Home owners with a fenced or walled lawn want it kept short without pushing a machine. They need a battery-powered robotic lawn mower that works inside a buried boundary wire, leaves the clippings on the lawn and drives itself back to charge. A large garden-equipment manufacturer will sell it through its dealers and takes it from us under a contract talked over every year. The dealers want to change worn blades from below and exchange the drive as a module. The owner sets the cutting height by hand, reads it from outside, and stops everything with one push on a red button. A hand at the carrying grip or a lifted nose must stop the blade too.

The charging station exists. It offers two contacts, 50 mm apart and 97 mm above the lawn, on a tongue 8 mm thick and 80 mm wide. It gives 29.2 V and 2 A, for packs of 25.6 V.

We are a garden-machinery maker with assembly lines, a toolroom, machining, pressing, welding, plastics moulding and painting, and with suppliers of castings, forgings, springs, rubber, motors and electronics.

| Target | Value |
|---|---|
| Yearly volume | 30,000 |
| Size, mass | at most 700 x 510 x 310 mm, 13 kg |
| Cut width | at least 250 mm |
| Cut beyond the wheels, on one side | at least 30 mm |
| Cutting height | from 20 mm or less to 50 mm or more |
| Blade speed | 3,400 rpm |
| Run time | 1.05 h at a mean 70 W |
| Slope, travel speed | 20 degrees, at least 0.35 m/s |
| Blade at rest after a stop | within 2 s |
| Load on the stop button | 150 N |
| Knock on the nose | 400 N |
| Grip: tail lifted, machine hanging | 125 N, 225 N |
| Weather | IP24 |
| Safety | IEC 60335-2-107 |

## Design

Positions run from the lawn under the middle of the rear axle: x forward, y left, z up.

**1. What the slope and the speed ask.** At 13 kg the weight is 127.5 N. On 20 degrees it pulls back with 44 N, and grass at a rolling resistance of 0.1 adds 12 N. On wheels of 90 mm radius that is 56 x 0.09 / 2 = 2.5 N m each. Large wheels also roll over roots.

**2. Two driven wheels and a caster.** Four driven wheels would scrub the turf in every turn. Two rear wheels steer by their difference in speed, and a free roller carries the nose. About two thirds of the weight should rest on the driven wheels, so on the slope, with 4 N of drag from the caster, they need a friction of about 48 / 80 = 0.6. Each tread has 28 lugs, 4 mm high.

**3. The blade stands off the middle.** The wheels' outer faces are at y ±180. A centred blade that cut 30 mm beyond them would sweep 420 mm. A 280 mm blade with its axis at y -75 reaches y -215, 35 mm past the right wheel. Its axis is at x 248, so the chamber (152 mm radius) begins at x 96, just ahead of the wheel. The right skirt bulges round it and the left one stays narrower, which keeps the width at 460 mm.

**4. Motors side by side.** A gear motor with encoder is 110.5 mm long without its shaft. Two in line take 221 mm, and only 220 mm lies between the wheels. So one lies 37.5 mm ahead of the axle and one as far behind, each with a spur stage of 17 to 43 teeth.
- Torque: 1.5 x 43/17 = 3.8 N m, rated at 3.5 after losses, against 2.5.
- Speed: 110 x 17/43 = 43.5 rpm, or 0.41 m/s.
- Motor bearings: a wheel stalled at 7 N m loads the pinion with 2.77 N m / 10.6 mm / cos 20° = 277 N, 13.5 mm from the gearbox. The bearings are bought for 300 N at 14 mm.
- Wheel shaft: 12 mm stainless steel in two ball bearings 50 mm apart. On the level a wheel carries about 43 N, 29 mm outside the outer bearing, which takes 43 x 79/50 = 68 N from the weight alone.

Two equal glass-filled PA6 halves enclose all this round a foam gasket. The box hangs from four screws. With the body off and its leads unplugged, a dealer exchanges it whole.

**5. The blade sits on its motor.** A belt would need its own spindle bearings and would have to follow the height setting. A 200 W motor gives 0.56 N m at 3,400 rpm, and its own sealed bearings carry the blade. A steel coupling stays on the shaft. The blade's acetal hub clicks onto it, and a forked tool through the blade's windows releases it from below.

**6. Only the cutting unit moves in height.** Lifting the whole machine on its wheels would move the contacts away from the station's tongue. So the motor's carrier slides 45 mm on two 8 mm rods, from 60 down to 15 mm of cut. An M10 x 1.5 screw moves it. Its lead angle of 3 degrees locks itself, and a wave washer brakes it against vibration. A notched lever would be quicker, but could jump under a knock. A rack on the carrier turns a dial in the flank by 45 / 9.5 rad = 271 degrees.

**7. Guarding at every height.** A fixed chamber alone would leave the blade bare at the low setting: its wall ends at z 33. A second guard therefore travels with the blade, its rim always 4 mm below the cut. In front the chamber's wall is a comb that lets grass in. Three swellings in the guard's roof turn the clippings down onto the lawn; whether wet ones clear is to be tested.

**8. Stopping without software.** The stop switch and a light sensor in the grip act on a latch that cuts the wheels' supply and drops the blade's relay. The relay's rest contact brakes the motor through a resistor. When the nose is lifted the caster drops 5 mm, and a magnet on its stem tells the front board. If this stop went through the processor alone and that hung, the blade would turn on under a lifted nose. So the lift signal also clears the latch, after a delay of 0.2 s that a resistor and a capacitor set. Bumps pass: to be in the air for so long, the nose would have to jump about 9.81 x 0.2² / 8 = 0.05 m. The front board also carries two coils that sense the boundary wire. Lifting by the tail leaves the caster loaded, hence the grip sensor.

**9. Power and rain.** 29.2 V suits eight LiFePO4 cells. With 80 % left at the end of their life, the run time asks for 1.05 x 70 / 25.6 / 0.8 = 3.6 Ah. Such cells hold 92.2 Wh when new; those of 3 Ah would end at 0.88 h. Pack and main board share one sealed bay beside the blade motor. Finished leads lie in slit grommets in its wall, so none passes the lid. Three drains empty the pockets of the deck.

**10. Knocks and carrying.** Five ribs in the nose insert end 0.4 mm ahead of the chassis and pass a knock on to it. The grip is part of the body, and two screws tie its wall to the chassis. Of the 225 N asked for, about twice the machine's weight, each takes 113 N; under an 8 mm head the 2.1 mm wall shears at 113 / (π x 8 x 2.1) = 2 MPa. Its bending round the heads governs, and is still to be worked out. The caster's 8 mm rod comes down on one side: 43 N x 41 mm / 50 mm³ = 35 MPa.

**Making**
- Injection moulding, which 30,000 a year justifies: chassis, lid and guard in PP-GF30; body and wheels in PP; drive housing and carrier in PA6-GF30; hood, pod and button in ASA. All need draft, and slides for side openings.
- Treads: TPE moulded over the wheels.
- Drive gears: sintered, with the flats in the bore.
- Shafts, coupling and rods: turned. Lead screw: headed and rolled. Caster stem: bent.
- Blade: stamped, hardened, ground.
- Keypad: pressed silicone. Gaskets: die-cut foam.
- Bought: motors, battery, bearings, seals, switches, sensors, grommets, screws.

**Assembly**
1. Build both drive halves and close them on the gasket.
2. Press bushes and rods into the chassis; fit the caster.
3. Lower carrier, motor and lead screw onto the rods. Secure the screw's foot and the guard from below.
4. Lay in the height pinion and cap it.
5. Screw on the drive unit; fit boards, battery, sensor and leads; close the bay.
6. Fit body, dial and panel, then wheels, blade and hood.

For service the hood pulls off its grommets, which frees the height knob and the lid's seven screws.

**Check**

| Target | Verdict |
|---|---|
| Yearly volume | suited by the processes above; not costed |
| Size | met: 631 x 460 x 275 mm |
| Mass | met: 11.4 kg |
| Cut width, reach | met: 280 mm, 35 mm |
| Cutting height | met: 15 to 60 mm |
| Blade speed | met at the motor's rating |
| Run time | met when new: 92.2 / 70 = 1.32 h; not shown with 80 % left, where 1.05 h drains the pack fully; the cells' 24 A to be tested |
| Slope | torque met; grip on wet grass to be tested |
| Travel speed | met: 0.41 m/s |
| Blade stop | missed with a warm motor under a lifted nose, whose delay adds 0.2 s to just under 2 s; otherwise to be tested, estimated 1.5 s cold, just under 2 s warm |
| Button, nose and grip loads | to be tested |
| Station | sizes fit: slot 12 mm high, contacts 50 mm apart at z 97; but their screws' heads stand 2.4 mm proud and meet the tongue first, so they must be sunk unless the station's contacts spring out further |
| IP24, IEC 60335-2-107 | to be tested |

Weak spots, open until changed, tested or settled with the buyer:
- A warm blade motor leaves almost no margin on the stop time, and the lift signal's delay takes it past 2 s. The brake resistor must be smaller, worked out to stop the warm motor within 1.8 s, less the relay's drop-out time and the delay's scatter, and for the higher current in relay and brushes. The model below still lacks this, which holds up its release.
- With 80 % left at the end of its life, the pack has nothing in hand for its cut-off or the drive home, and bigger cells don't fit the bay. If the buyer wants 1.05 h for that long, the bay must grow. The cells of 3.6 Ah take longer to charge than 3 Ah would, at least 1.8 h at 2 A, and must be shown to give 24 A while the blade runs up.
- The pinion's load is within 8 % of the motor bearings' rating, so the bridges must hold a stalled motor to its 2.4 A.
- The full height range takes 30 turns, with the hood off.
- Along a wall on its right the skirt leaves 43 mm uncut. The buyer must be asked whether this and the 30 turns will do.
- The blade motor's cup is open for cooling, so spray tests must include it.

design.py (build123d, millimetres) builds the pieces and their assembly, and ends with product, the parts list, where each made piece names the folder of its shop programs. Its other words: bodies: what moves as one, the first standing still; joins: how the copies of a body hold; joints: a tree, each at 0 in the pose drawn; holds_by: the pair that keeps a setting, or hand, or load; lifted: off the floor for this move; flexible: thin and springy; stops: copies that meet at the end of a range; couples: gears, screws, belts and cables; followers: pushed along until they touch; rolls: how it runs on the floor; springs: their two ends; cables: drawn only; order: each copy with the way it comes from, and how far; show: about six seconds of the product at work; along: threaded on before the wire is fixed; in_place: wound, tied or threaded where it sits; yearly: how many are made in a year; spec: the ratings, loads, sizes and flows of such a product; drives: what moves each axis. Part 1 of 4:

FILE: design.py
import functools
import math
from bisect import bisect
from itertools import accumulate

from build123d import *


# ---- Axes: x forward from the rear axle, y to the left, z up from the lawn
AXLE_Z = 90
WHEEL_FACE = 180  # outer face of each wheel
BLADE_X, BLADE_Y = 248, -75
CUT_HIGH, CUT_LOW = 60, 15
DIAL_X, DIAL_Z = 196, 134
STEM_X, TRAIL = 504, 22
ROLLER_R = 39.5

# ---- Body: right side, from the middle of the tail to the middle of the nose
BODY_WALL = 3.5
BODY_FOOT = 20  # height at which the flare of the skirt is given
BODY_ROWS = [  # foot (x, y), crease, valley and flank (x, y, z), seam with the hood (x, y)
    ((-110, 0), (-73, 0, 196), (-46, 0, 212), (-18, 0, 234), (3, 0)),
    ((-105, 60), (-70, 55, 196), (-43, 46, 212), (-14, 36, 233), (7, 30)),
    ((-95, 116), (-64, 104, 196), (-36, 86, 211), (-4, 66, 228), (17, 56)),
    ((-72, 146), (-51, 130, 199), (-22, 108, 213), (10, 86, 224), (30, 73)),
    ((-30, 156), (-20, 142, 206), (0, 121, 214), (28, 101, 220), (46, 87)),
    ((20, 157), (24, 144, 204), (34, 127, 211), (52, 110, 217), (64, 99)),
    ((56, 158), (60, 143, 187), (67, 132, 197), (77, 119, 206), (85, 109)),
    ((80, 159), (87, 144, 162), (92, 137, 177), (98, 127, 191), (103, 116)),
    ((92, 164), (104, 149, 135), (109, 142, 157), (115, 133, 177), (120, 121)),
    ((101, 182), (117, 166, 114), (123, 150, 136), (130, 138, 163), (135, 126)),
    ((121, 212), (132, 198, 95), (138, 163, 118), (143, 143, 149), (148, 129)),
    ((145, 237), (149, 228, 77), (156, 175, 104), (160, 147, 138), (163, 133)),
    ((193, 253), (195, 246, 72), (196, 183, 97), (196, 153, 128), (196, 140)),
    ((250, 260), (250, 253, 66), (250, 190, 91), (250, 162, 113), (250, 148)),
    ((315, 248), (313, 241, 60), (312, 190, 85), (311, 165, 98), (310, 153)),
    ((382, 209), (378, 204, 54), (373, 179, 73), (368, 162, 84), (365, 152)),
    ((413, 184), (407, 177, 56), (404, 165, 67), (401, 156, 74), (399, 149)),
    ((443, 163), (436, 156, 59), (433, 151, 64), (430, 146, 68), (428, 142)),
    ((476, 141), (469, 135, 82), (467, 132, 88), (465, 129, 94), (463, 126)),
    ((504, 115), (497, 110, 107), (494, 108, 113), (492, 106, 119), (490, 104)),
    ((525, 85), (518, 81, 123), (515, 80, 129), (513, 78, 135), (510, 77)),
    ((540, 45), (533, 43, 133), (530, 42, 139), (527, 41, 145), (524, 40)),
    ((545, 0), (537, 0, 136), (535, 0, 142), (532, 0, 148), (529, 0)),
]
BODY_CORNERS = (11, 15)  # rows at which the skirt has an upright crease
LEFT_FROM, LEFT_SHARE = 165, 0.4  # past this width the left skirt stands out less: the blade lies to the right
SEAM_ARC = [(-10, 264), (211, 156), (420, 73)]  # the seam from the side: an arc, a round corner, a straight
SEAM_CORNER, SEAM_NOSE = [(431, 72), (442, 77)], (550, 173)
ARCH = [(-68, 182), (-38, 189), (-7, 193), (24, 189), (55, 175), (82, 152), (98, 123), (104, 96)]
ARCH_HALF = 168  # the skirt ends ahead of the wheel at this width
HEM = [(90, 42), (123, 36), (164, 34), (240, 33), (315, 31), (390, 29), (434, 29), (470, 31), (493, 42), (507, 62)]
LIP_Z, LIP_HALF = 162, (73, 102)  # the tail's lip, at its foot and where it meets the fenders
GRIP = (47, 172, 195)  # half width, bottom, top
GRIP_X, GRIP_HALF, GRIP_FOOT, GRIP_WALL = -42, 50.4, 174, 2.1  # the wall round the fingers' room: front, half width, foot, thickness there
GRIP_SCREWS = [(-32, 183), (32, 183)]  # (y, z); they hang the chassis on that wall
SENSOR, SENSOR_AT, SENSOR_PITCH, SENSOR_EYE = (20, 31, 8), (-30, 0, 186), 25.4, 7  # the sensor that sees a hand in the grip, its holes, its eye in that wall
NOSE_WINDOW = [(103, 58), (118, 68), (111, 96), (98, 114), (83, 122), (58, 129), (0, 132)]  # (y, z), from the front
BEZEL_D, BEZEL_DRAFT = 45.7, 0.7  # at its floor
FENDER_GROOVES = [  # (x, y) of the innermost and the outermost, from the tail's edge to the hood
    ((-62, 95), (-61, 105)), ((-36, 93), (-36, 103)), ((-10, 90), (-10, 101)), ((15, 89), (15, 101)), ((37, 92), (40, 103)), ((52, 97), (63, 108)), ((61, 101), (82, 113)),
]
NOSE_REBATE = (2.6, 0.8)  # width and depth of the step round the nose insert

# ---- Hood and panel surround: one dome, on the body's seam
HOOD_WALL = 3
HOOD_EDGE, HOOD_INSET = 10, (0.8, 3)  # height of the bevel; its foot and top inside the seam
HOOD_TOP = [(10, 265), (50, 266), (85, 266), (121, 265), (175, 262), (225, 258), (280, 250), (341, 238), (418, 216), (474, 194), (521, 170)]
HOOD_CROWN, HOOD_STEP = 2.5, (3, 1.8)  # of the middle strip; width and height of the step down from it
HOOD_RIDGE = [  # for each row of the body: (x, y) on the ridge of the middle strip, fullness of the side
    (24, 0, 0.3), (25, 20, 0.3), (29, 40, 0.3), (42, 43, 0.3), (57, 45, 0.3), (73, 45, 0.3), (91, 44, 0.3), (108, 42, 0.35), (124, 41, 0.4),
    (139, 40, 0.45), (153, 39, 0.5), (168, 39, 0.55), (200, 38, 0.65), (252, 37, 0.8), (310, 37, 0.9), (362, 38, 1), (396, 39, 1), (424, 40, 1),
    (456, 41, 1), (481, 42, 1), (501, 42, 0.9), (509, 22, 0.6), (511, 0, 0.5),
]
HOOD_CORNERS = (2, 20)
SPLIT = [(54, 150, 195), (77, 108, 221), (94, 80, 243), (110, 56, 255), (123, 34, 263), (127, 0, 265)]  # between hood and surround
SPLIT_GAP = 0.6
HOOD_GATE, SURROUND_TAIL = (327, 151.8), 4.5  # flats at which the gates are trimmed

# ---- Fixings of the body, the hood and the surround
WELL_D, WELL_FLOOR = 19, 3  # wells in the body's ledge: inside at the floor, thickness of the floor
BODY_SCREWS = [(88, 84, 191), (345, 131, 93.5), (503, 52, 117)]  # x, y on each side, z of the floor
HOOD_PEGS = [(150, 112, 172), (484, 85, 104)]
SURROUND_PEGS = [(56, 68, 215)]
PEG_D = 8.2
LEDGE = 14  # width of the ledge on which the hood stands
SCREW_D, SCREW_PILOT, SCREW_CLEAR, SCREW_LONG = 4.2, 3.3, 4.6, 13  # thread-forming screws of the housings
SMALL_D, SMALL_PILOT, SMALL_CLEAR, SMALL_LONG = 2.9, 2.3, 3.2, 9.5  # those of the boards
M3_CLEAR = 3.4

# ---- Nose insert
NOSE_ROWS = [(50, 512, 511, 508, 497), (87, 529, 526, 512, 492), (105, 537, 533, 516, 490), (121, 541, 536, 517, 489), (142, 535, 530, 511, 483)]  # z, then x at each of NOSE_YS
NOSE_YS = (0, 45, 85, 120)
NOSE_ARCH = [(88, 40), (68, 86)]  # room for the caster, (y, z)
NOSE_WALL, NOSE_DEEP = 2.4, 10
SLOT_Z, SLOT_HALF = (91, 103), 88  # takes the station's contacts
SLOT_FLOOR = [(522, 46), (506, 96)]  # (x, y)
NOSE_RIBS, NOSE_RIB_Z, NOSE_RIB_X = [(0, 126), (22, 112), (-22, 112), (46, 112), (-46, 112)], 104, 512.5  # (y, top), foot, end; they pass a knock on to the chassis
NOSE_SCREW = (520, 26, 120)  # x of the seat, y on each side, z
CONTACT, CONTACT_R, CONTACT_Y, CONTACT_PITCH = (36, 10, 0.8), 2, 25, 24  # long, wide, thick; its corners; its middle; its holes

# ---- Wheel: about its own z, outer face at z = 0
WHEEL_R, TREAD_R, WHEEL_W = 90, 86, 70
RIM_R, RIBS = 82, 12
LUGS, LUG_FOOT, LUG_TOP, LUG_LAP = 14, 8.5, 4.4, 10  # in each row; the rows overlap by twice the lap
RECESS_R, WEB_Z, WEB = 72.2, -13, 3.5
HUB_D, HUB_LONG = 19, 35
SHAFT_D, SHAFT_FLAT, GEAR_FLAT = 12, 8.5, 10  # across the two flats of wheel and gear
SPOKE_ANGLE, SPOKE_HALF, SPOKE_HUB = 98, 19.5, 40
LUG_ANGLE = 270 - SPOKE_ANGLE - 9 * 180 / LUGS  # from the shaft's flats to the first lug; the wheel stands on a lug
TRIM_R, TRIM_W, TRIM_H = 69.5, 3, 4
CAP_D, COVER_WALL, COVER_PIN_R, COVER_GATE = 61, 2, 55, 71.4

# ---- Caster
ROD_D, ROD_BEND = 8, 10
ROLLER_RIM, ROLLER_HALF, ROLLER_WALL = 31, 26.5, 3  # half widths at the rim and at the hub
ROD_SIDE = 41  # where the rod comes down beside the roller
STEM_TOP, STEM_KNEE, CASTER_DROP = 152, 88, 5
BUSH_HIGH = 136  # top of the stem's tower

# ---- Control pod and stop button
POD = [(15, 0), (16, 24), (22, 44), (66, 42), (82, 16), (82, 0)]  # half of its outline
POD_TOP, POD_WALL = 267, 2
TRAY_Z, PANEL_Z = 243, 247  # floor of the surround's tray, underside of the panel board
KERB, DRAINS = (2.7, 4.5), [(16.7, 12), (32, 42.3), (58, 41.1)]  # a kerb under the board's rim, so far inside the pod, keeps the rain in a gutter; its drains on each side
KEYPAD_RIM, KEYPAD_BEAD = 1.4, 0.4  # a wall all round the keypad stands on the board, and its bead is squeezed against the pod
POD_SEAMS = [((45.5, 24), (45.5, 46)), ((62, 19), (77, 29))]  # grooves between the keys, on each side
BUTTON = [(17, 0), (19, 28), (63, 24), (63, 0)]
BUTTON_TOP, BUTTON_X, BUTTON_TRAVEL = 275, 40, 1.7
BUTTON_FLOOR = 262  # of its well in the pod
BUTTON_GUIDE, GUIDE_D, STEM_D = (244, 271.2), 11, 7  # its guide, long enough for a push on a corner, whose top backs the cap at the end of the travel; the guide and the stem across
KEYS = [(34, 35, 18, 8), (55, 33.5, 14, 8), (72, 10, 9, 16)]  # x, y on each side, length, width
POD_SCREWS = [(28, 21), (58, 20)]  # on each side
PLUNGER_X = 53  # where the button's finger meets the stop switch
RAIN_X, RAIN_Y, RAIN_Z = 93, 5, 262  # the two electrodes

# ---- Height dial: it shows the height that the knob under the hood sets
DIAL_D, DIAL_FACE, BEZEL_FLOOR = 31, -153, -142
BEZEL_MOUTH, BEZEL_LEAN, BEZEL_TURN = -152.5, 22, 11  # y of its middle; it lies in the flank
DIAL_STUB, DIAL_FLAT = 8, 6.5  # the pinion's end, over the flat
DIAL_HUB, FLUTES, KNOB_CLIP = -3, 24, (-0.1, 0.3)  # the hub's end; grooves behind the dial's rim; the clip's faces from the stub's
BEZEL_COLLAR = (8.5, 11)  # radii of the collar that stops it against the chassis

# ---- Chassis
WALL, RIM_Z, DECK_Z = 3.5, 66, 81
CHAMBER_R, CHAMBER_TOP_R, CHAMBER_LOW, CHAMBER_EAVES = 152, 124, 33, 69.5
COMB, COMB_HIGH = range(-151, 45, 13), 54  # y of the gaps between the guard's teeth
TEETH = [y + COMB.step / 2 for y in COMB[:-1]]
DECK = [  # its outline at the rim and at the top
    ((94.5, -100), (97, -96)), ((330, -150), (330, -145)), ((405, -124), (402, -120)), ((438, -72), (436, -70)), ((438, 72), (436, 70)),
    ((402, 136), (398, 124)), ((335, 172), (335, 150)), ((250, 184), (250, 152)), ((160, 178), (160, 148)), ((94.5, 104), (97, 100)),
]
TAIL_BOX, TAIL_TOP, FIN_TOP = (-63, 98, 104), 185, 195  # rear, front, half width
TAIL_CUT = [(-28, 60), (-56, 137)]  # the side walls' rear edge
NOSE_BOX, NOSE_TOP = [(424, 0), (424, 66), (501, 66), (512, 51), (512, 0)], 108
NOSE_CUT, BUSH_LOW = [(446, 60), (472, 94)], NOSE_TOP - WALL
WEBS = [  # from the caster's tower to the bay, and on to the tail box: (x, y, top) at each end
    ((499, -3.4, 134), (426, -22, 136)), ((499, 3.4, 134), (426, 22, 136)), ((428, -21.8, 136), (362, -22.3, 113)), ((427, 20.6, 136), (367, 103, 114)),
    ((96.5, 98, 128), (112.5, 100.5, 112)), ((96.5, -12, 128), (112, -12, 112)), ((96.5, -97, 140), (178, -122, 100)),
]
STAY_X, STAY_UNDER = 150, 2  # ribs stay the guide rod that bears the carrier's moment: where the long one meets the bay's wall, their tops under the rod's boss
DECK_DRAINS, DECK_DRAIN_D = [(105, 42), (414, 5), (182, -40)], 6  # let the rain out of the pockets that the webs and stays close behind the bay, ahead of it and beside it
BAY, BAY_TOP, BAY_R = (110, 372, -24, 108), 122, 10  # the sealed bay of battery and main board
BAY_SCREWS = [*((x, -32) for x in (130, 208, 290)), *((x, 116) for x in (172, 245, 318)), (380, 42)]  # all in reach with the hood off
LID_TOP, LID_SEAT, LID_WALL, LID_SKIRT = 146.5, 124.7, 2.5, 2.6
SIGNAL_CABLE, FRONT_CABLE, BLADE_CABLE, CABLE_SQUEEZE = 3.5, 5.5, 7, 0.4  # across; each grommet's bore is so much less
PORT_Z, PORT_FOOT, PORT_W, PORT_DRAFT = 112, 105, 12, 3  # notches in the bay's wall, into which the finished leads are laid in slit grommets
PORT_IN = 1.7  # the middle of that wall, from its outside
PORTS = {  # place, the way out as an angle, cable
    **{name: ((x, BAY[3] - PORT_IN), 90, SIGNAL_CABLE) for name, x in (("panel", 212), ("grip", 232), ("left", 262), ("right", 284))},
    "front": ((BAY[1] - PORT_IN, 20), 0, FRONT_CABLE), "blade": ((306, BAY[2] + PORT_IN), -90, BLADE_CABLE),
}
SEAL_RING, SEAL_GAP = 2, 1.6  # rubber rings under the main switch and the vent, free and squeezed
SWITCH_AT, VENT_AT = (232, 62), (300, 80)
BATTERY, BATTERY_AT = (72, 114, 58), (154, 42)  # eight 26650 cells, four by two
MAIN_BOARD, MAIN_AT, MAIN_HOLES = (160, 100), (281, 42, 90), [(x, y) for x in (-75, 0, 75) for y in (-45, 45)]
MAIN_PLUGS = {
    "battery": (-68, -28), "thermistor": (-73, -9), "switch": (-49, -11), "blade": (25, -19), "blade signals": (25, -6), "front": (68, -22),
    **{name: (PORTS[name][0][0] - MAIN_AT[0], 36) for name in ("panel", "grip", "left", "right")},
}
FRONT_PLUG, CHARGE_PLUG, PANEL_PLUG, RAIN_PLUG = (-9, 0), (-9, 21), (65, 0), (72.5, 0)
FRONT_AT, FRONT_HOLES = (456, 0, 142.4), [(0, -34), (0, 34), (22, 0)]
FRONT_BOARD = [(-16, 0), (-16, 72), (16, 72), (16, 12), (38, 12), (38, 0)]
BOARD = 1.6

# ---- Drive unit: each half about its own z, which runs from the joint out along the axle
CASE, CASE_R, CASE_LONG, CASE_DRAFT = (62, 36), 15, 93, 0.6  # half sizes inside
CASE_SCREW, CASE_PIN = (44, 45.2), (22, 41.5)
CASE_MOUNT, CASE_SEAT, CASE_CABLE = (30, 60), 51, 30  # bosses under the chassis: (x, z), their tops; z of the cable's hole
GASKET, GASKET_GAP = 2, 1.3  # closed-cell foam, free and squeezed
MODULE, PINION_TEETH, GEAR_TEETH = 1.25, 17, 43
MOTOR_X = MODULE * (PINION_TEETH + GEAR_TEETH) / 2
FRAME_Z, FRAME, FRAME_SCREWS = 66, 4, [(30, -26), (30, 26), (-32, -24), (-32, 24)]
GEAR_Z, GEAR_W, PINION_W = 74.5, 10, 12
INNER_Z, OUTER_Z, SEAL_Z = 62, 112, 122  # the bearings 6000 and 6001, the seal
OUTER_D, INNER_D, WAVE, END_FLOAT = 28, 26, 1, 0.2  # the bearings outside; height of the tolerance rings round them; room behind the 6000
JOURNAL_D, COLLAR_D = 10, 16
TRACK_D, NECK_D = 11.95, 10.9  # 12 h11 from the seal's track outward, so that the bearing passes it; the neck from which a cone leads the seal's lip onto it
HUB_Z = WHEEL_FACE + WEB_Z - HUB_LONG
SHIM, CLIP_Z, SHAFT_END = 0.5, WHEEL_FACE + WEB_Z + 0.7, 172

# ---- Cutting unit, about the blade's axis, at the greatest height
BLADE_ARM = [(139.9, 5), (82, 40), (57, 36)]  # half of one point; the valleys lie between
BLADE_VALLEY, BLADE_T, BLADE_DISH, BLADE_DISH_R = 59, 1.8, 5, (46, 54)
BLADE_BEVEL, BLADE_HOLE, BLADE_SCREW_R, BLADE_WINDOW = 25, 46, 31, (30, 41, 24)  # a window: radii, half angle
BLADE_ANGLE = 40
GUARD_R, GUARD_UNDER, GUARD_ROOF, GUARD_WALL = 146, 4, 75.8, 2.8  # the guard that goes up and down with the blade: its rim reaches so far below the cut
GUARD_HAT, GUARD_SEAT, GUARD_PILOT = 41, 3, 30  # radius of the hat that rises through the chassis; thickness under the motor's screws; its bore on the carrier's spigot
BAFFLE, BAFFLE_DEEP = [(60, -7), (112, -20), (112, 20), (60, 7)], 3.5  # three swellings in its roof turn the clippings down
COUPLING_D, COUPLING_FLATS, COUPLING_NECK, COUPLING_Z, COUPLING_TAPER = 24, 19, 16, (66, 81, 88), 0.5
CATCH_W, CATCH_T, CATCH_LAP, CATCH_PLAY = 9, (3.1, 2.2), 1.5, 0.3  # each catch holds 220 N without friction; with its play, the socket takes all tilt
MOTOR_D, MOTOR_LONG, MOTOR_Z, MOTOR_PCD, MOTOR_PILOT, MOTOR_SHAFT, MOTOR_FLAT = 70, 100, 92.5, 50, 25, 8, 7
CARRIER_R, CARRIER_Z, CARRIER_RIB, EAR_LONG, GUIDE_X = 40, (89, 184), 158, 34, 50.5
VENT_POST, VENT_ANGLE, VENT_TOP = 10, 45, 166  # two windows in each side of the cup, beside a post, cool the motor and drain it
GUIDE_LONG, GUIDE_OUT = 105, 1.5
LEAD_AT, LEAD_D, LEAD_PITCH, LEAD_NUT = (-48, 20), 10, 1.5, (17, 24)  # M10: its lead angle of 3 degrees locks itself; the carrier's lug, across and long
LEAD_RELIEF = (10.6, 4)  # a counterbore in the lug takes the plain shank under the screw's collar: across, deep
LEAD_SEAT, LEAD_FLOOR, LEAD_JOURNAL, LEAD_WASHER, LEAD_WAVE = 112, 4, 6, 1.6, 2.8  # its foot in the chassis, between a washer and a wave washer that brakes it
WAVE_TURNS, WAVE_STRIP, WAVE_FREE = 7, 0.25, 3.9  # that washer is coiled crest to crest: its turns, their thickness, its free height
LEAD_KNURL, LEAD_COLLAR = (8, 14), (14, 3)  # its knurled end, and the collar that is the carrier's upper stop: across, long
KNOB_D, KNOB_Z, KNOB_LOBES, KNOB_BORE = 35, (194, 208), 6, 7.9
STROKE = CUT_HIGH - CUT_LOW
HEIGHT_MODULE, HEIGHT_TEETH, HEIGHT_Y = 1, 19, -104  # the pinion, and its inner face
HEIGHT_R = HEIGHT_MODULE * HEIGHT_TEETH / 2
DIAL_TURN = math.degrees(STROKE / HEIGHT_R)
KNOB_TURN = 360 * STROKE / LEAD_PITCH
DISC_R, DISC_FLAT, DISC_Z, HEIGHT_JOURNAL = 9.5, 8.2, (8, 11.5), 14  # the pinion's collar passes the rack only by its flat, which times the dial
SADDLE_Y, SADDLE_SCREW = (-134, -116), 13


# ---- Sculpted skins
def tan(degrees):
    return math.tan(math.radians(degrees))


def polar(radius, degrees):
    return radius * math.cos(math.radians(degrees)), radius * math.sin(math.radians(degrees))


def both_sides(half):
    """A row of (x, y) that ends on the middle, continued by its mirror image in y."""
    return [*half, *((x, -y) for x, y in half[-2::-1])]


def heights(curve):
    """A side profile, drawn in XY, as its height at any x."""
    points = sorted(tuple(curve @ (k / 200))[:2] for k in range(201))

    def height(x):
        k = min(max(bisect(points, (x,)), 1), 200)
        (x0, z0), (x1, z1) = points[k - 1:k + 1]
        return z0 + (z1 - z0) * (x - x0) / (x1 - x0)

    return height


@functools.cache
def seam_line(drop=0):
    with BuildLine() as line:
        ThreePointArc(*SEAM_ARC)
        ThreePointArc(SEAM_ARC[-1], *SEAM_CORNER)
        Line(SEAM_CORNER[-1], SEAM_NOSE)
    return Pos(0, -drop) * line.wire()


def above_seam(drop=0):
    """All that lies above the face on which the hood stands."""
    line = seam_line(drop)
    rear, front = sorted((line @ 0, line @ 1), key=lambda p: p.X)
    rest = Wire.make_polygon([front, (620, front.Y), (620, 500), (-150, 500), (-150, rear.Y), rear], close=False)
    return Solid.extrude(Plane.XZ.offset(-320) * Face(Wire([*line.edges(), *rest.edges()])), (0, -640, 0))


def ring(right, left=None):
    """Points all round, from those of the right side (y as a width)."""
    return [Vector(x, -y, z) for x, y, z in right] + [Vector(*p) for p in (left or right)[-2:0:-1]]


def moved_in(rings, creases, wall):
    """The rings of a skin, a wall further in; mitred at the rings that are creases."""
    out = []
    for k, points in enumerate(rings):
        out.append([])
        for i, p in enumerate(points):
            along = (points[(i + 1) % len(points)] - p).normalized() + (p - points[i - 1]).normalized()
            ways = [(p - rings[k - 1][i]) if k else None, (rings[k + 1][i] - p) if k + 1 < len(rings) else None]
            normals = [along.cross(way).normalized() for way in ways if way is not None]
            mean = (normals[0] + normals[-1]).normalized()
            out[-1].append(p - mean * (wall / (mean.dot(normals[0]) if k in creases else 1)))
    return out


def hoop(points, steps, corners, sharp):
    """A closed wire through the points, in four stretches that meet at the corner rows."""
    n, a, b = len(points), *corners
    way = lambda i: ((points[(i + 1) % n] - points[i % n]) * (steps[(i - 1) % n] / steps[i % n]) + (points[i % n] - points[(i - 1) % n]) * (steps[i % n] / steps[(i - 1) % n])) / (steps[i % n] + steps[(i - 1) % n])
    return Wire([
        Edge.make_spline([points[i % n] for i in range(p, q + 1)], None if sharp else [way(p), way(q)], parameters=[0, *accumulate(steps[i % n] for i in range(p, q))], scale=False)
        for p, q in ((a, b), (b, n - b), (n - b, n - a), (n - a, n + a))
    ])


def spacing(*rings):
    return [sum((r[(i + 1) % len(r)] - r[i]).length for r in rings) / len(rings) for i in range(len(rings[0]))]


def sewn(*bands, caps):
    solid = Solid(Shell([face for band in bands for face in Shell.make_loft(band, len(band) == 2).faces()] + caps))
    return solid.fix() if solid.volume > 0 else Solid(solid.wrapped.Reversed())


@functools.cache
def body_rings():
    narrow = lambda p: (p[0], min(p[1], LEFT_FROM + (p[1] - LEFT_FROM) * LEFT_SHARE), p[2])
    seam_z = heights(seam_line())
    rows = [((*foot, BODY_FOOT), *middle, (*seam, seam_z(seam[0]))) for foot, *middle, seam in BODY_ROWS]
    rings = [ring(side, [narrow(p) for p in side]) for side in zip(*rows)]
    return rings + [[p + (p - q) * 0.4 for p, q in zip(rings[-1], rings[-2])]]


@functools.cache
def body_skin(wall=0):
    """The body's outside, or with a wall the room inside it, run on past the seam and the hem."""
    rings = moved_in(body_rings(), (1,), wall) if wall else body_rings()
    foot = [p + (p - q) * ((p.Z - BODY_FOOT + 5 + wall) / (q.Z - p.Z)) for p, q in zip(*rings[:2])]
    ridge = [Vector(260 + (p.X - 260) * 0.6, p.Y * 0.3, 420 - 9 * wall) for p in rings[-1]]
    steps = spacing(*body_rings()[1:5])
    wires = [hoop(r, steps, BODY_CORNERS, k < 2) for k, r in enumerate([foot, *rings[1:], ridge])]
    return sewn(wires[:2], wires[1:-1], wires[-2:], caps=[Face(wires[0]), Face(wires[-1])])


@functools.cache
def hood_rings():
    top, seam = heights(Edge.make_spline(HOOD_TOP)), body_rings()[4]
    inward = [Vector(0, 0, 1).cross((seam[(i + 1) % len(seam)] - p).normalized() + (p - seam[i - 1]).normalized()).normalized() for i, p in enumerate(seam)]
    foot = [p + n * HOOD_INSET[0] for p, n in zip(seam, inward)]
    edge = [p + n * (HOOD_INSET[1] + 5 * max(p.X - 470, 0) / 60) + Vector(0, 0, HOOD_EDGE + 6 * max(p.X - 440, 0) / 90 - 4 * max(60 - p.X, 0) / 60) for p, n in zip(seam, inward)]
    ridge = ring([(x, y, top(x) - HOOD_CROWN * (y / 40) ** 2) for x, y, _ in HOOD_RIDGE])
    full = [row[2] for row in HOOD_RIDGE + HOOD_RIDGE[-2:0:-1]]

    def side(share=0):  # the dome falls away from the foot of the step, slowly at first and steeply at the edge
        for e, r, f in zip(edge, ridge, full):
            t = share or HOOD_STEP[0] / math.hypot(e.X - r.X, e.Y - r.Y) / (1 + 0.28 * f)
            u, v = (2 * t * (1 - t) * c + t * t for c in (0.5 + 0.14 * f, 0.5 - 0.3 * f))
            p, step = r + (e - r) * u, HOOD_STEP[1] * min((r.X - ridge[0].X) / 30, 1, (HOOD_RIDGE[-1][0] - r.X) / 30)
            yield Vector(p.X, p.Y, top(p.X) - (top(r.X) - r.Z + step) * (1 - v) - (top(e.X) - e.Z) * v)

    spine = [Vector(x, 0, top(x)) for x in (HOOD_RIDGE[0][0], *(row[0] for row in HOOD_RIDGE[HOOD_CORNERS[0] + 1:HOOD_CORNERS[1]]), HOOD_RIDGE[-1][0])]
    return [[p + (p - q) * 1.2 for p, q in zip(foot, edge)], edge, list(side(2 / 3)), list(side(1 / 3)), list(side()), ridge], spine


@functools.cache
def hood_skin(wall=0):
    """The dome's outside, or with a wall the room inside it, run on below the seam."""
    rings, spine = hood_rings()
    steps, (a, b) = spacing(*rings[1:]), HOOD_CORNERS
    if wall:
        rings = moved_in(rings, (1, 4), wall)
        spine = [rings[-1][0], *(p - Vector(0, 1, 0).cross(q - r).normalized() * wall for q, p, r in zip(spine, spine[1:], spine[2:])), rings[-1][len(HOOD_RIDGE) - 1]]
    wires = [hoop(r, steps, HOOD_CORNERS, k > 4) for k, r in enumerate([[Vector(260 + (p.X - 260) * 1.05, p.Y * 1.1, 20 - wall) for p in rings[0]], *rings[:-1]])]
    stretch = lambda points: Edge.make_spline(points, parameters=[0, *accumulate(steps[a:b])])
    strip = Face(Shell.make_loft([Wire(stretch(p)) for p in (rings[-1][a:b + 1], spine, rings[-1][-a:-b - 1:-1])]).faces()[0].wrapped)
    wires.append(strip.outer_wire())
    return sewn(wires[:2], wires[1:3], wires[2:-1], wires[-2:], caps=[Face(wires[0]), strip])


# ---- Features that many mouldings share
def pin(at, z0, z1, d0, d1=None, draft=0.6):
    """A drafted round from z0 to z1: d0 across at z0, and narrowing toward z1 unless d1 is given."""
    d1 = d0 - 2 * abs(z1 - z0) * tan(draft) if d1 is None else d1
    plane = Plane((*at[:2], z0), z_dir=(0, 0, 1 if z1 > z0 else -1))
    return Solid.make_cylinder(d0 / 2, abs(z1 - z0), plane) if d0 == d1 else Solid.make_cone(d0 / 2, d1 / 2, abs(z1 - z0), plane)


def pilot_hole(at, mouth, end, d):
    """A drafted hole for a thread-forming screw, d across half way in."""
    return pin(at, mouth, end, d + abs(end - mouth) * tan(0.6))


def pairs(places):
    return [(x, side * y, *rest) for x, y, *rest in places for side in (-1, 1)]


def grown(points, by):
    """A closed polygon with each side moved outward."""
    points = [Vector(*p) for p in points]
    turn = math.copysign(1, sum(p.cross(q).Z for p, q in zip(points, points[1:] + points[:1])))
    normals = [(q - p).normalized().cross(Vector(0, 0, turn)) for p, q in zip(points, points[1:] + points[:1])]
    return [tuple(p + (m + n) * (by / (1 + m.dot(n))))[:2] for p, m, n in zip(points, normals[-1:] + normals, normals)]


def outline(points, by=0, radius=0):
    """A polygon as a face, grown by so much, with round corners."""
    face = Face(Wire.make_polygon(grown(points, by)))
    return face.fillet_2d(radius + by, face.vertices()) if radius else face


def prism(points, z0, z1, draft=1, by=0, radius=0, plane=Plane.XY):
    """A polygon, grown by so much at z0, that narrows with its draft toward z1."""
    ends = ((z0, by), (z1, by - abs(z1 - z0) * tan(draft)))
    return Solid.make_loft([plane.offset(z) * outline(points, b, radius).outer_wire() for z, b in ends], ruled=True)


def oblong(x0, x1, y0, y1):
    return [(x0, y0), (x1, y0), (x1, y1), (x0, y1)]


def whole(half):
    """An outline from its half, without the two points on the middle."""
    return [*half[1:-1], *((x, -y) for x, y in half[-2:0:-1])]


def rib(a, b, z0, z1, root, draft=0.6):
    """A rib from a to b that stands on z0."""
    a, b = Vector(*tuple(a)[:2]), Vector(*tuple(b)[:2])
    across = (b - a).normalized().cross(Vector(0, 0, root / 2))
    return prism([tuple(p)[:2] for p in (a - across, b - across, b + across, a + across)], z0, z1, draft)


def sloped_rib(a, b, z0, root):
    """A rib that stands on z0, with its top running from a to b."""
    along = Vector(*b) - a
    return rib(a, b, z0, max(a[2], b[2]) + 1, root).split(Plane(a, z_dir=along.cross(Vector(0, 0, 1)).cross(along)), Keep.BOTTOM)


def turned(profile):
    """A solid of revolution about z from (r, z) corners."""
    return Solid.revolve(Plane.XZ * Face(Wire.make_polygon(profile)), 360, Axis.Z)


def side_prism(edges, y0, y1):
    """A profile seen from the side, (x, z), drawn from y0 to y1."""
    return Solid.extrude(Plane.XZ.offset(-y0) * Face(Wire(edges)), (0, y1 - y0, 0))


def lines(*points):
    return list(Wire.make_polygon(points, close=False).edges())


# ---- Body
BODY_WELLS = pairs(BODY_SCREWS + HOOD_PEGS + SURROUND_PEGS)


@functools.cache
def body_outside():
    return body_skin().cut(above_seam())


def grip_block(z0, z1, by=0, wider=0, draft=-0.6):
    """The form of the wall round the grip."""
    return prism(oblong(-100, GRIP_X, -GRIP_HALF - wider, GRIP_HALF + wider), z0, z1, draft, by + (GRIP_FOOT - z0) * tan(draft), 4)


def grip_holes():
    holes = [*((p, SCREW_CLEAR) for p in GRIP_SCREWS), ((SENSOR_AT[1], SENSOR_AT[2] + SENSOR[2] / 2), SENSOR_EYE)]
    return [along_x(pin(p, GRIP_X + 1, -90, d, draft=-0.6)) for p, d in holes]


@functools.cache
def body_room():
    """The room under the body, with the wells, the insert's lugs and the grip's wall standing in it."""
    wells = [pin(p, p[2] - WELL_FLOOR, p[2] + 40, WELL_D + 4.4, draft=-1.5) for p in BODY_WELLS]
    x, y, z = NOSE_SCREW
    lugs = [prism(oblong(x - 2.7, x - 0.1, s * y - 7, s * y + 7), z - 6, z + 34, -0.5).cut(prism([(s * y - 2.5, z - 8), (s * y + 2.5, z - 8), (s * y + 2.3, z + 2.3), (s * y - 2.3, z + 2.3)], x - 6, x + 3, 0, plane=Plane.YZ)) for s in (-1, 1)]
    return body_skin(BODY_WALL).cut(above_seam(BODY_WALL + 0.3)).cut(*wells, *lugs, grip_block(GRIP_FOOT, 225).cut(grip_block(GRIP_FOOT - 1, 226, -GRIP_WALL, draft=0.6)))


@functools.cache
def body_hem():
    """All that lies under the skirt's edge, the wheel arches and the tail's lip."""
    skirt = side_prism([Edge.make_spline(HEM), *lines(HEM[-1], (620, HEM[-1][1]), (620, -40), (-170, -40), (-170, HEM[0][1]), HEM[0])], -330, 330)
    arches = side_prism([Edge.make_spline(ARCH), *lines(ARCH[-1], (ARCH[-1][0] + 4, 0), (-160, 0), (-160, ARCH[0][1]), ARCH[0])], -300, 300)
    between = prism(oblong(-180, 130, -ARCH_HALF - 3, ARCH_HALF + 3), -1, 200, 3)
    lip = prism([(-LIP_HALF[0], LIP_Z), (LIP_HALF[0], LIP_Z), (LIP_HALF[1], ARCH[0][1] + 1), (LIP_HALF[1] + 2, 210), (-LIP_HALF[1] - 2, 210), (-LIP_HALF[1], ARCH[0][1] + 1)], -165, -58, 0, plane=Plane.YZ)
    return skirt.fuse((arches & between).cut(lip, grip_block(GRIP_FOOT - 3, 210, 3)))


def nose_prism(by0, by1, x0=468, x1=598):
    """The outline of the nose insert, drawn along x."""
    points = [*NOSE_WINDOW, *((-y, z) for y, z in NOSE_WINDOW[-2::-1])]
    wires = []
    for x, by in ((x0, by0), (x1, by1)):
        p = grown(points, by)
        wires.append(Plane.YZ.offset(x) * Wire([Edge.make_spline(p[1:-1], parameters=list(range(len(p) - 2))), *lines(p[-2], p[-1], p[0], p[1])]))
    return Solid.make_loft(wires, ruled=True)


@functools.cache
def body_windows():
    """For the nose insert, the grip and the dial's bezel, each with the way it opens."""
    grip = prism(oblong(-GRIP[0], GRIP[0], *GRIP[1:]), -62, -160, -1, radius=3, plane=Plane.YZ)
    dial = Pos(DIAL_X, BEZEL_FLOOR, DIAL_Z) * Rot(90, 0, 0) * pin((0, 0), -8, 170, BEZEL_D - 16 * tan(BEZEL_DRAFT), draft=-BEZEL_DRAFT)
    wide, deep = NOSE_REBATE
    nose = nose_prism(wide + 0.1, wide + 1.5).cut(body_skin(deep).cut(nose_prism(0.1, 1.5, 467, 599)))
    return {"+X": nose.cut(nose_skin(NOSE_DEEP + 3)), "-X": grip, "-Y": dial}


@functools.cache
def body_opening():
    """The opening under the hood, and the holes in the floors of the wells."""
    seam = [tuple(p)[:2] for p in body_rings()[4]]
    hoops = [Wire(Edge.make_spline([(*p, z) for p in grown(seam, by)], periodic=True)) for z, by in ((60, -LEDGE - 1), (440, -LEDGE + 3))]
    tray = prism(whole(POD), 225, 440, -0.5, by=3.5, radius=4)
    opening = Solid.make_loft(hoops, ruled=True).fuse(tray).cut(*(pin(p, p[2] - 10, 441, WELL_D + 14, draft=0.7) for p in BODY_WELLS))
    holes = [pin(p, p[2] - WELL_FLOOR - 1, p[2] + 1, d, d) for places, d in ((BODY_SCREWS, SCREW_CLEAR + 0.6), (HOOD_PEGS + SURROUND_PEGS, GROMMET_HOLE)) for p in pairs(places)]
    return [opening, *holes]


@functools.cache
def body_hollows():
    """The wells from inside, and the four grooves over each fender."""
    top = max(body_skin().faces(), key=lambda f: (f.is_planar is None and f.center().X < 100 and 120 < f.center().Z < 260) * f.center().Z)
    grooves = []
    for share in (0, 1 / 3, 2 / 3, 1):
        plan = [tuple(Vector(a) + (Vector(b) - a) * share)[:2] for a, b in FENDER_GROOVES]
        path = [max((p for p, _ in top.find_intersection_points(Axis((x, -y, 0), (0, 0, 1)))), key=lambda p: p.Z) for x, y in plan]
        slopes = [top.normal_at(p) for p in path]
        across = [Vector(0, n.Z, -n.Y).normalized() for n in slopes]
        groove = Solid.make_loft([Wire.make_polygon([p - Vector(0, 0, 0.9), p + a * 1.1 + Vector(0, 0, 1.1), p - a * 1.1 + Vector(0, 0, 1.1)]) for p, a in zip(path, across)])
        grooves += [groove, groove.mirror(Plane.XZ)]
    return [pin(p, p[2], p[2] + 41, WELL_D, draft=-1.5) for p in BODY_WELLS] + grooves


def make_body():
    with BuildPart() as body:
        add(body_outside())
        add(body_room(), mode=Mode.SUBTRACT)
        add(body_hem(), mode=Mode.SUBTRACT)
        add(body_hollows(), mode=Mode.SUBTRACT)
        add(body_opening(), mode=Mode.SUBTRACT)
        add(list(body_windows().values()), mode=Mode.SUBTRACT)
        add(grip_holes(), mode=Mode.SUBTRACT)
    return body.part


# ---- Hood and panel surround
def behind_split(shift, lean):
    """All that lies behind the gap between hood and surround, moved forward by shift; lean is the draft of that edge."""
    wires = []
    for z in (150, 330):
        points = [(x + shift + (z - high) * tan(lean), s * y, z) for s, rows in ((1, SPLIT), (-1, SPLIT[-2::-1])) for x, y, high in rows]
        wires.append(Wire([Edge.make_spline(points), *lines(points[-1], (points[-1][0], -250, z), (-90, -250, z), (-90, 250, z), (points[0][0], 250, z), points[0])]))
    return Solid.make_loft(wires, ruled=True)


def dome_pegs(places):
    """Hollow pegs that hang from the dome into the grommets of the body."""
    tubes = [pin(p, p[2] - 5, p[2] + 70, PEG_D - 0.1, draft=-0.6).fuse(pin(p, p[2] - 7, p[2] - 5, PEG_D - 1.4, PEG_D - 0.1)) for p in pairs(places)]
    return [tube.cut(pin(p, p[2] - 8, p[2] + 71, 5.6, draft=0.55)) for tube, p in zip(tubes, pairs(places))]


@functools.cache
def hood_room():
    return hood_skin(HOOD_WALL).cut(*dome_pegs(HOOD_PEGS))


def dome_stock(places, keep):
    """What is kept of the dome: the part above the seam, and its pegs."""
    return keep.fuse(*(pin(p, p[2] - 9, p[2] + 22, 12, 12) for p in pairs(places)))


@functools.cache
def hood_kept():
    return dome_stock(HOOD_PEGS, above_seam().cut(behind_split(SPLIT_GAP / 2, -3)))


def hood_land():
    x, y = HOOD_GATE
    return prism(oblong(x - 60, x + 60, y, y + 10), 70, 150, 0)


def make_hood():
    with BuildPart() as hood:
        add(hood_skin())
        add(hood_land(), mode=Mode.SUBTRACT)
        add(hood_kept(), mode=Mode.INTERSECT)
        add(hood_room(), mode=Mode.SUBTRACT)
    return hood.part


POD_POSTS = pairs(POD_SCREWS)
RAIN_SEAT = oblong(RAIN_X - 6, RAIN_X + 7, -11, 11)


@functools.cache
def surround_kept():
    return dome_stock(SURROUND_PEGS, (above_seam() & behind_split(-SPLIT_GAP / 2, 3)).fuse(prism(whole(POD), TRAY_Z - 5, 258, 0, by=3.2, radius=4)))


@functools.cache
def surround_room():
    tray = prism(whole(POD), TRAY_Z - 2.2, 270, -1, by=2.2, radius=4)
    return hood_skin(HOOD_WALL).cut(tray, prism(RAIN_SEAT, RAIN_Z - 2.2, 270, -3, by=2, radius=3), *dome_pegs(SURROUND_PEGS))


@functools.cache
def surround_hollows():
    """The tray for the panel, with the posts and the kerb under its board; the seat of the rain electrodes; their holes."""
    kerb = prism(whole(POD), TRAY_Z - 1, PANEL_Z, 2, by=-KERB[0] + 0.2, radius=6).cut(prism(whole(POD), TRAY_Z - 2, PANEL_Z + 1, -2, by=-KERB[1] - 0.2, radius=6))
    tray = prism(whole(POD), TRAY_Z, 272, -1, by=0.2, radius=4).cut(kerb, *(pin(p, TRAY_Z - 1, PANEL_Z, 6.4) for p in POD_POSTS))
    holes = [pin(p, TRAY_Z - 3, PANEL_Z + 1, SMALL_CLEAR, SMALL_CLEAR) for p in POD_POSTS] + [pin((RAIN_X, y), RAIN_Z - 3, RAIN_Z + 1, 3.2, 3.2) for y in (-RAIN_Y, RAIN_Y)]
    land = prism(oblong(-5, SURROUND_TAIL, -20, 20), 245, 270, 0)
    holes.append(pin((BUTTON_X, 0), TRAY_Z + 1, TRAY_Z - 3, GUIDE_D + 1.2, draft=2))  # for the button's guide
    holes += [pin(p, TRAY_Z + 1, TRAY_Z - 3, 2.4, draft=2) for p in pairs(DRAINS)]
    return [tray, land, prism(RAIN_SEAT, RAIN_Z, 270, -3, radius=3), prism(oblong(61, 76.5, -14, 14), TRAY_Z - 3, TRAY_Z + 1, -3, radius=2), *holes]


def make_surround():
    with BuildPart() as surround:
        add(hood_skin())
        add(surround_kept(), mode=Mode.INTERSECT)
        add(surround_room(), mode=Mode.SUBTRACT)
        add(surround_hollows(), mode=Mode.SUBTRACT)
    return surround.part


# ---- Nose insert
@functools.cache
def nose_skin(back=0.0):
    """All that lies behind the insert's front, or so far behind it."""
    wires = []
    for z, *xs in NOSE_ROWS:
        points = [(x - back * (1 + 0.5 * (y / NOSE_YS[-1]) ** 2), y, z) for x, y in both_sides([(xs[-1] - 26, 140), *zip(xs[::-1], NOSE_YS[::-1])])]
        wires.append(Wire([Edge.make_spline(points), *lines(points[-1], (420 - back, -140, z), (420 - back, 140, z), points[0])]))
    return Solid.make_loft(wires)


def nose_arch(by):
    """The cut-out over the caster; it widens forward."""
    return prism([(y * s, z) for s in (1, -1) for y, z in NOSE_ARCH[::s]], 455, 600, -0.7, by=by - 0.3, radius=6, plane=Plane.YZ)


def nose_slot(by):
    """The slot that takes the station's contacts."""
    floor = [(x - by, y) for x, y in SLOT_FLOOR]
    plan = prism([*floor, (570, floor[-1][1]), (570, -floor[-1][1]), *((x, -y) for x, y in floor[::-1])], 70, 130, 0)
    return plan & prism(oblong(-SLOT_HALF, SLOT_HALF, *SLOT_Z), 495, 575, -1, by=by - 0.5, plane=Plane.YZ)


CONTACT_HOLES = [(s * CONTACT_Y + d * CONTACT_PITCH / 2, sum(SLOT_Z) / 2) for s in (-1, 1) for d in (-1, 1)]


def along_x(shape):
    """A feature drawn about z, with its z along x and its plan as (y, z)."""
    return Plane.YZ * shape


def nose_ribs(by=0):
    return [along_x(prism(oblong(y - 1.2, y + 1.2, NOSE_RIB_Z, top), 545, NOSE_RIB_X - by, 0.6, by)) for y, top in NOSE_RIBS]


@functools.cache
def nose_outside():
    holes = [along_x(pin(p, SLOT_FLOOR[0][0] - 4, SLOT_FLOOR[0][0] + 1, M3_CLEAR, M3_CLEAR)) for p in CONTACT_HOLES]
    return (nose_skin() & nose_prism(-0.1, -1.5)).cut(nose_arch(0), nose_slot(0), *holes)


@functools.cache
def nose_room():
    """The hollow of the insert, with its ribs and screw bosses standing in it."""
    x, y, z = NOSE_SCREW
    room = (nose_skin(NOSE_WALL) & nose_prism(-NOSE_WALL, -NOSE_WALL - 1.4, 460, 590)).cut(nose_arch(NOSE_WALL), nose_slot(NOSE_WALL))
    return room.cut(*nose_ribs(), *(along_x(pin((s * y, z), x, x + 30, 8, draft=-0.6).cut(pilot_hole((s * y, z), x - 1, x + 18.5, SCREW_PILOT))) for s in (-1, 1)))


@functools.cache
def nose_behind():
    """What lies behind the insert's rim, except the slot, the ribs and the bosses."""
    x, y, z = NOSE_SCREW
    return nose_skin(NOSE_DEEP).cut(nose_slot(NOSE_WALL + 0.6), *nose_ribs(0.8), *(along_x(pin((s * y, z), x - 2, x + 31, 10, 10)) for s in (-1, 1)))


def make_nose_insert():
    with BuildPart() as nose:
        add(nose_outside())
        add(nose_room(), mode=Mode.SUBTRACT)
        add(nose_behind(), mode=Mode.SUBTRACT)
    return nose.part


# ---- Drive wheel, its cover and its trim
def d_shape(diameter, over_flat):
    """A round with one flat, toward +x."""
    with BuildSketch() as shape:
        Circle(diameter / 2)
        with Locations((over_flat + diameter / 2, 0)):
            Rectangle(2 * diameter, 2 * diameter, mode=Mode.SUBTRACT)
    return shape.sketch


def two_flats(diameter, across):
    """A round with flats toward +x and -x."""
    with BuildSketch() as shape:
        Circle(diameter / 2)
        Rectangle(across, 2 * diameter, mode=Mode.INTERSECT)
    return shape.sketch


def wheel_bore(by=0):
    return two_flats(SHAFT_D + 0.15 + 2 * by, SHAFT_FLAT + 0.15 + 2 * by)

def lug(z0, z1):
    """A tread bar, fullest on the wheel's parting line."""
    rows = [(z, abs(z + WHEEL_W / 2) * tan(0.8)) for z in (z0, -WHEEL_W / 2, z1)]
    return Solid.make_loft([Wire.make_polygon([(TREAD_R - 2, -LUG_FOOT * 0.6 + d, z), (WHEEL_R - d, -LUG_TOP / 2 + d, z), (WHEEL_R - d, LUG_TOP / 2 - d, z), (TREAD_R - 2, LUG_FOOT * 0.6 - d, z)]) for z, d in rows], ruled=True)


RIM = [(74.6, 0), (74.8, -3), (78.6, -3), (RIM_R - 0.4, -5.4), (RIM_R, -WHEEL_W / 2), (RIM_R - 0.4, -WHEEL_W)]  # (r, z) of the face that the tread is moulded on


def make_tread():
    middle = -WHEEL_W / 2
    with BuildPart() as tread:
        with BuildSketch(Plane.XZ):
            Polygon(*RIM, (TREAD_R - 0.6, -WHEEL_W), (TREAD_R, middle), (TREAD_R - 0.8, -4), (78.5, 0), align=None)
        revolve(axis=Axis.Z)
        with PolarLocations(0, LUGS, 180 / LUGS):
            add(lug(-4.5, middle - LUG_LAP))
        with PolarLocations(0, LUGS):
            add(lug(middle + LUG_LAP, -WHEEL_W + 0.5))
    return tread.part


def make_wheel():
    back = WEB_Z - WEB
    with BuildPart() as wheel:
        with BuildSketch(Plane.XZ):
            Polygon(
                (0, WEB_Z), (RECESS_R - 0.1, WEB_Z), (RECESS_R, -3.9), (RECESS_R - 0.6, -3.3), (RECESS_R - 0.6, -2.6), (RECESS_R + 0.8, 0), *RIM, (RIM_R - 2.9, -WHEEL_W), (RIM_R - 3.6, -6),
                (RECESS_R + 3, -6), (RECESS_R + 2.8, back), (HUB_D / 2 + 0.35, back), (HUB_D / 2, WEB_Z - HUB_LONG), (0, WEB_Z - HUB_LONG), align=None)
        revolve(axis=Axis.Z)
        web = prism([(30, back + 1), (RECESS_R + 1.5, back + 1), (RECESS_R + 1.5, -5), (RIM_R - 2, -5), (RIM_R - 2, back - 50), (30, back - 50)], -2, 2, 0, plane=Plane.XZ)
        with PolarLocations(0, RIBS, 15):
            add(web & prism(oblong(20, 90, -1.5, 1.5), 0, -WHEEL_W, 0.6))
        with PolarLocations(0, RIBS // 2, 15):
            add(prism(oblong(8, 30, -1.3, 1.3), back + 1, WEB_Z - HUB_LONG + 2, 0.6))
        add(pin((0, 0), back + 1, back - 51, 63.4).cut(pin((0, 0), back + 2, back - 52, 57, draft=-0.6)))
        with BuildSketch(Plane.XY.offset(WEB_Z)):
            add(wheel_bore())
        extrude(amount=-HUB_LONG, mode=Mode.SUBTRACT)
        add(drafted(wheel_bore, WEB_Z - HUB_LONG, WEB_Z - HUB_LONG + 0.5, 0.4, 45), mode=Mode.SUBTRACT)  # lead-in
        with Locations((COVER_PIN_R, 0, WEB_Z)):
            Hole(3.2, WEB)  # for the cover's pin
    return wheel.part


def spokes(by):
    """The three-armed middle of the wheel cover, grown by so much from the trim's middle line."""
    with BuildSketch() as shape:
        Circle(SPOKE_HUB + by)
        with PolarLocations(50, 3):
            Rectangle(100, 2 * (SPOKE_HALF + by))
        Circle(TRIM_R + by, mode=Mode.INTERSECT)
        fillet([v for v in shape.vertices() if Vector(v).length < 50], 5 - by)
    return shape.sketch


def drafted(shape, z0, z1, by, draft):
    """An outline that is given as a function of its growth, drawn from z0 to z1 with draft."""
    ends = [Plane.XY.offset(z) * shape(b) for z, b in ((z0, by), (z1, by - abs(z1 - z0) * tan(draft)))]
    return Solid.make_loft([end.faces()[0].outer_wire() for end in ends], ruled=True)


def finger_groove(by):
    """The curved hollow between two spokes."""
    with BuildSketch() as shape:
        SlotArc(CenterArc((0, 0), SPOKE_HUB + 6.2, 35, 50, mode=Mode.PRIVATE), 7 + 2 * by)
    return shape.sketch


def make_wheel_cover():
    floor, edge = -TRIM_H, -TRIM_W / 2 - 0.1
    with BuildPart() as cover:
        add(turned([(0, floor), (RECESS_R - 0.2, floor), (RECESS_R - 0.22, floor - COVER_WALL), (RECESS_R - 1.4, WEB_Z), (RECESS_R - 3.2, WEB_Z), (RECESS_R - 3.4, floor - COVER_WALL), (0, floor - COVER_WALL)]))
        add(prism(oblong(COVER_GATE, COVER_GATE + 5, -15, 15), floor, WEB_Z, -0.6), mode=Mode.SUBTRACT)  # a flat for its own gate
        add(prism(oblong(-RECESS_R - 1, -TRIM_R, -2.5, 2.5), floor, floor - 0.6, 5), mode=Mode.SUBTRACT)  # a pocket for the trim's gate
        add(drafted(spokes, floor, -0.8, edge, 2))
        add(drafted(spokes, floor - COVER_WALL - 0.01, -0.8 - COVER_WALL, edge - COVER_WALL, 2), mode=Mode.SUBTRACT)
        add(turned([(0, -1), (CAP_D / 2, -1), (CAP_D / 2 - 0.8, 0), (0, 0)]))
        add(turned([(CAP_D / 2 - 0.1, -0.7), (CAP_D / 2 + 0.3, -1.4), (CAP_D / 2 + 0.9, -1.4), (CAP_D / 2 + 1.3, -0.7)]), mode=Mode.SUBTRACT)
        with PolarLocations(0, 3):
            add(drafted(finger_groove, floor - 1, floor - 6.6, 2.2, 8))
            add(drafted(finger_groove, floor + 0.01, floor - 4.6, 0.4, 8), mode=Mode.SUBTRACT)
        add(pin((COVER_PIN_R, 0), -2, WEB_Z - WEB, 6.3, 6).cut(pin((COVER_PIN_R, 0), -20, -3, 3.4)))  # keeps the cover from turning
    return cover.part


def make_wheel_trim():
    with BuildPart() as trim:
        add(pin((0, 0), -TRIM_H, 0, 2 * TRIM_R + TRIM_W, draft=3))
        add(drafted(spokes, 0, -TRIM_H, -TRIM_W / 2 + 0.2, 3), mode=Mode.SUBTRACT)
        gap = pin((0, 0), 0, -TRIM_H, 2 * TRIM_R - TRIM_W + 0.4, draft=3).cut(drafted(spokes, -TRIM_H, 0, TRIM_W / 2, 3))
        add(gap, mode=Mode.SUBTRACT)
    return trim.part


# ---- Caster
def make_roller_half(tongue):
    """Half of the roller, about its axle; the two halves meet in a stepped seam."""
    R, inner, hub = ROLLER_R, ROLLER_R - ROLLER_WALL, ROD_D / 2 + 0.15
    on = lambda radius, z: (math.sqrt(radius ** 2 - z ** 2), z)
    step, seam = (-2, R - 1.55) if tongue else (2.1, R - 1.5)
    with BuildPart() as half:
        with BuildSketch(Plane.XZ):
            with BuildLine():
                RadiusArc((R, 0), on(R, ROLLER_RIM), -R)
                Polyline(on(R, ROLLER_RIM), (19, ROLLER_RIM), (15, ROLLER_HALF), (hub + 0.5, ROLLER_HALF), (hub, ROLLER_HALF - 0.5), (hub + 0.25, 0), (hub + 2.7, 0), (hub + 3, ROLLER_HALF - ROLLER_WALL), (16.4, ROLLER_HALF - ROLLER_WALL),
                         (20.4, ROLLER_RIM - ROLLER_WALL), on(inner, ROLLER_RIM - ROLLER_WALL))
                RadiusArc(on(inner, ROLLER_RIM - ROLLER_WALL), on(inner, 3), inner)
                Polyline(on(inner, 3), (inner, step), (seam, step), (seam, 0), (R, 0))
            make_face()
        revolve(axis=Axis.Z)
    return half.part


STEM_PATH = [(0, 0, STEM_TOP), (0, 0, STEM_KNEE), (-TRAIL / 2, -ROD_SIDE, 70), (-TRAIL, -ROD_SIDE, ROLLER_R), (-TRAIL, ROLLER_HALF + 6, ROLLER_R)]
STEM_PINS = (BUSH_LOW - 3.85, BUSH_HIGH + 3.85 + CASTER_DROP)  # heights of the cross pins
AXLE_PIN = -ROLLER_HALF - 3.15  # y of the pin behind the roller
STEM_HOLES = [*(((0, 0, z), (0, 1, 0)) for z in STEM_PINS), ((-TRAIL, AXLE_PIN, ROLLER_R), (1, 0, 0))]  # place and way: each lies in the rod's neutral plane


def make_caster_stem():
    with BuildPart() as stem:
        with BuildLine() as path:
            FilletPolyline(*STEM_PATH, radius=ROD_BEND)
        with BuildSketch(Plane.XY.offset(STEM_TOP)):
            Circle(ROD_D / 2)
        sweep(path=path.wire())
        chamfer([face.outer_wire().edge() for face in stem.faces().filter_by(GeomType.PLANE)], 0.5)
        with Locations(*(Plane(p, z_dir=way) for p, way in STEM_HOLES)):
            Cylinder(SPIN_D / 2, 2 * ROD_D, mode=Mode.SUBTRACT)
    return stem.part


# ---- Control pod, keypad and stop button
KEY_SPOTS = pairs(KEYS)
PANEL_TOP = PANEL_Z + BOARD
POD_FOOT = TRAY_Z + 1  # its wall hangs over the board and the kerb
SWITCH_TOP, TACT_TOP = PANEL_TOP + 8.7, PANEL_TOP + 7.7  # of the stop switch and of the keys' switches


def key_shape(key):
    x, y, long, wide = key
    return oblong(x - long / 2, x + long / 2, y - wide / 2, y + wide / 2)


def make_pod():
    under = POD_TOP - POD_WALL
    with BuildPart() as pod:
        add(prism(whole(POD), POD_FOOT, POD_TOP, 1, radius=4))
        chamfer(pod.edges().group_by(Axis.Z)[-1], 1.2)
        add(prism(whole(POD), POD_FOOT - 1, under, 1, by=-POD_WALL, radius=4), mode=Mode.SUBTRACT)
        add(prism(whole(BUTTON), BUTTON_FLOOR - POD_WALL, under + 1, -1, by=2, radius=3) & prism(whole(POD), 250, 270, 0, by=-1, radius=4))
        add(prism([(x - 9 * (x < BUTTON_X), y) for x, y in whole(BUTTON)], BUTTON_FLOOR, POD_TOP + 1, -1, by=0.5, radius=3), mode=Mode.SUBTRACT)  # the button's well
        add([pin((BUTTON_X, 0), BUTTON_FLOOR - 1, z, GUIDE_D) for z in BUTTON_GUIDE])  # guides the button
        add(pin((PLUNGER_X, 0), BUTTON_FLOOR - 1, BUTTON_FLOOR + 4, 7.2))  # keeps rain from the finger's hole
        add([pin(p, BUTTON_FLOOR - 1, PANEL_TOP, 6.2) for p in POD_POSTS])
        add([pilot_hole(p, PANEL_TOP - 1, BUTTON_FLOOR - 1.6, SMALL_PILOT) for p in POD_POSTS], mode=Mode.SUBTRACT)
        add(pin((BUTTON_X, 0), BUTTON_TOP - 1, BUTTON_GUIDE[0] - 1, STEM_D + 0.3), mode=Mode.SUBTRACT)
        add(pin((PLUNGER_X, 0), BUTTON_FLOOR + 5, BUTTON_FLOOR - 4, 4.3), mode=Mode.SUBTRACT)
        add([prism(key_shape(k), under - 0.5, POD_TOP + 1, -3, by=0.3, radius=2) for k in KEY_SPOTS], mode=Mode.SUBTRACT)
        land = prism(whole(POD), POD_TOP - 9, POD_TOP - 0.5, 1, by=-0.75, radius=4)
        add([rib((a[0], s * a[1]), (b[0], s * b[1]), POD_TOP + 1, POD_TOP - 8, 1.3, 1).cut(land) for a, b in POD_SEAMS for s in (-1, 1)], mode=Mode.SUBTRACT)
    return pod.part


def keypad_shape(by):
    """A horseshoe round the stop button's well."""
    well = [(x - 20 * (x < BUTTON_X), y + math.copysign(1.8, y) * (x < BUTTON_X)) for x, y in whole(BUTTON)]
    return outline(whole(POD), by - POD_WALL - 0.6, 6) - outline(well, 2.4 - by, 3)


def make_keypad():
    """Translucent: the lamps on the board shine through its keys."""
    top = POD_TOP - POD_WALL
    with BuildPart() as keypad:
        with BuildSketch(Plane.XY.offset(PANEL_TOP)):
            add(keypad_shape(0))
        extrude(amount=top + KEYPAD_BEAD - PANEL_TOP)
        for z, high, rim in ((PANEL_TOP, top - 1.2 - PANEL_TOP, KEYPAD_RIM), (top, KEYPAD_BEAD, KEYPAD_RIM - 0.3)):
            with BuildSketch(Plane.XY.offset(z)):
                add(keypad_shape(-rim))
            extrude(amount=high, mode=Mode.SUBTRACT)
        add([prism(key_shape(k), top - 0.5, POD_TOP + 2, 4, radius=2) for k in KEY_SPOTS])
        add([pin(k, top - 0.5, TACT_TOP + 0.4, 4.4, draft=2) for k in KEY_SPOTS])
    return keypad.part


SPRING_D, SPRING_WIRE, SPRING_FITTED, SPRING_FREE = 13.4, 0.8, BUTTON_TOP - 2 - BUTTON_FLOOR, 18


def make_stop_spring():
    with BuildPart() as spring:
        with BuildSketch():
            Circle(SPRING_D / 2)
            Circle(SPRING_D / 2 - SPRING_WIRE, mode=Mode.SUBTRACT)
        extrude(amount=SPRING_FITTED)
    return spring.part


def make_stop_button():
    hem, x0 = BUTTON_FLOOR + BUTTON_TRAVEL, BUTTON_X
    crown = [(15, hem), (16, 270), (21, BUTTON_TOP), (53, BUTTON_TOP), (64, 269.5), (64, hem)]
    with BuildPart() as button:
        add(prism(whole(BUTTON), hem, BUTTON_TOP, 3, radius=3) & prism(crown, -40, 40, 0, plane=Plane.XZ))
        chamfer([e for e in button.edges() if abs(e.center().Y) > 20 and e.center().Z > BUTTON_TOP - 0.1], 1.2)
        add(prism(whole(BUTTON), hem - 1, BUTTON_TOP, 3, by=-1.8, radius=3) & prism(crown[:-1] + [(64, 250), (15, 250)], -40, 40, 0, by=-2, plane=Plane.XZ), mode=Mode.SUBTRACT)
        add(pin((x0, 0), BUTTON_TOP - 1, BUTTON_GUIDE[0], STEM_D))
        add(pin((PLUNGER_X, 0), BUTTON_TOP - 1.5, SWITCH_TOP + 0.2, 3.2))  # presses the switch 1.5, between its 0.8 to trip and its 2.1 in all
        add(pin((x0, 0), BUTTON_GUIDE[0], BUTTON_TOP - 3.5, SMALL_PILOT + 0.2), mode=Mode.SUBTRACT)
    return button.part


# ---- Height dial and its bezel: about their own z, which points out of the flank
def bezel_mouth(by=0):
    """The flank's plane at the dial."""
    return Plane((0, 0, BEZEL_FLOOR - BEZEL_MOUTH + by), z_dir=(-tan(BEZEL_TURN), tan(BEZEL_LEAN), 1))
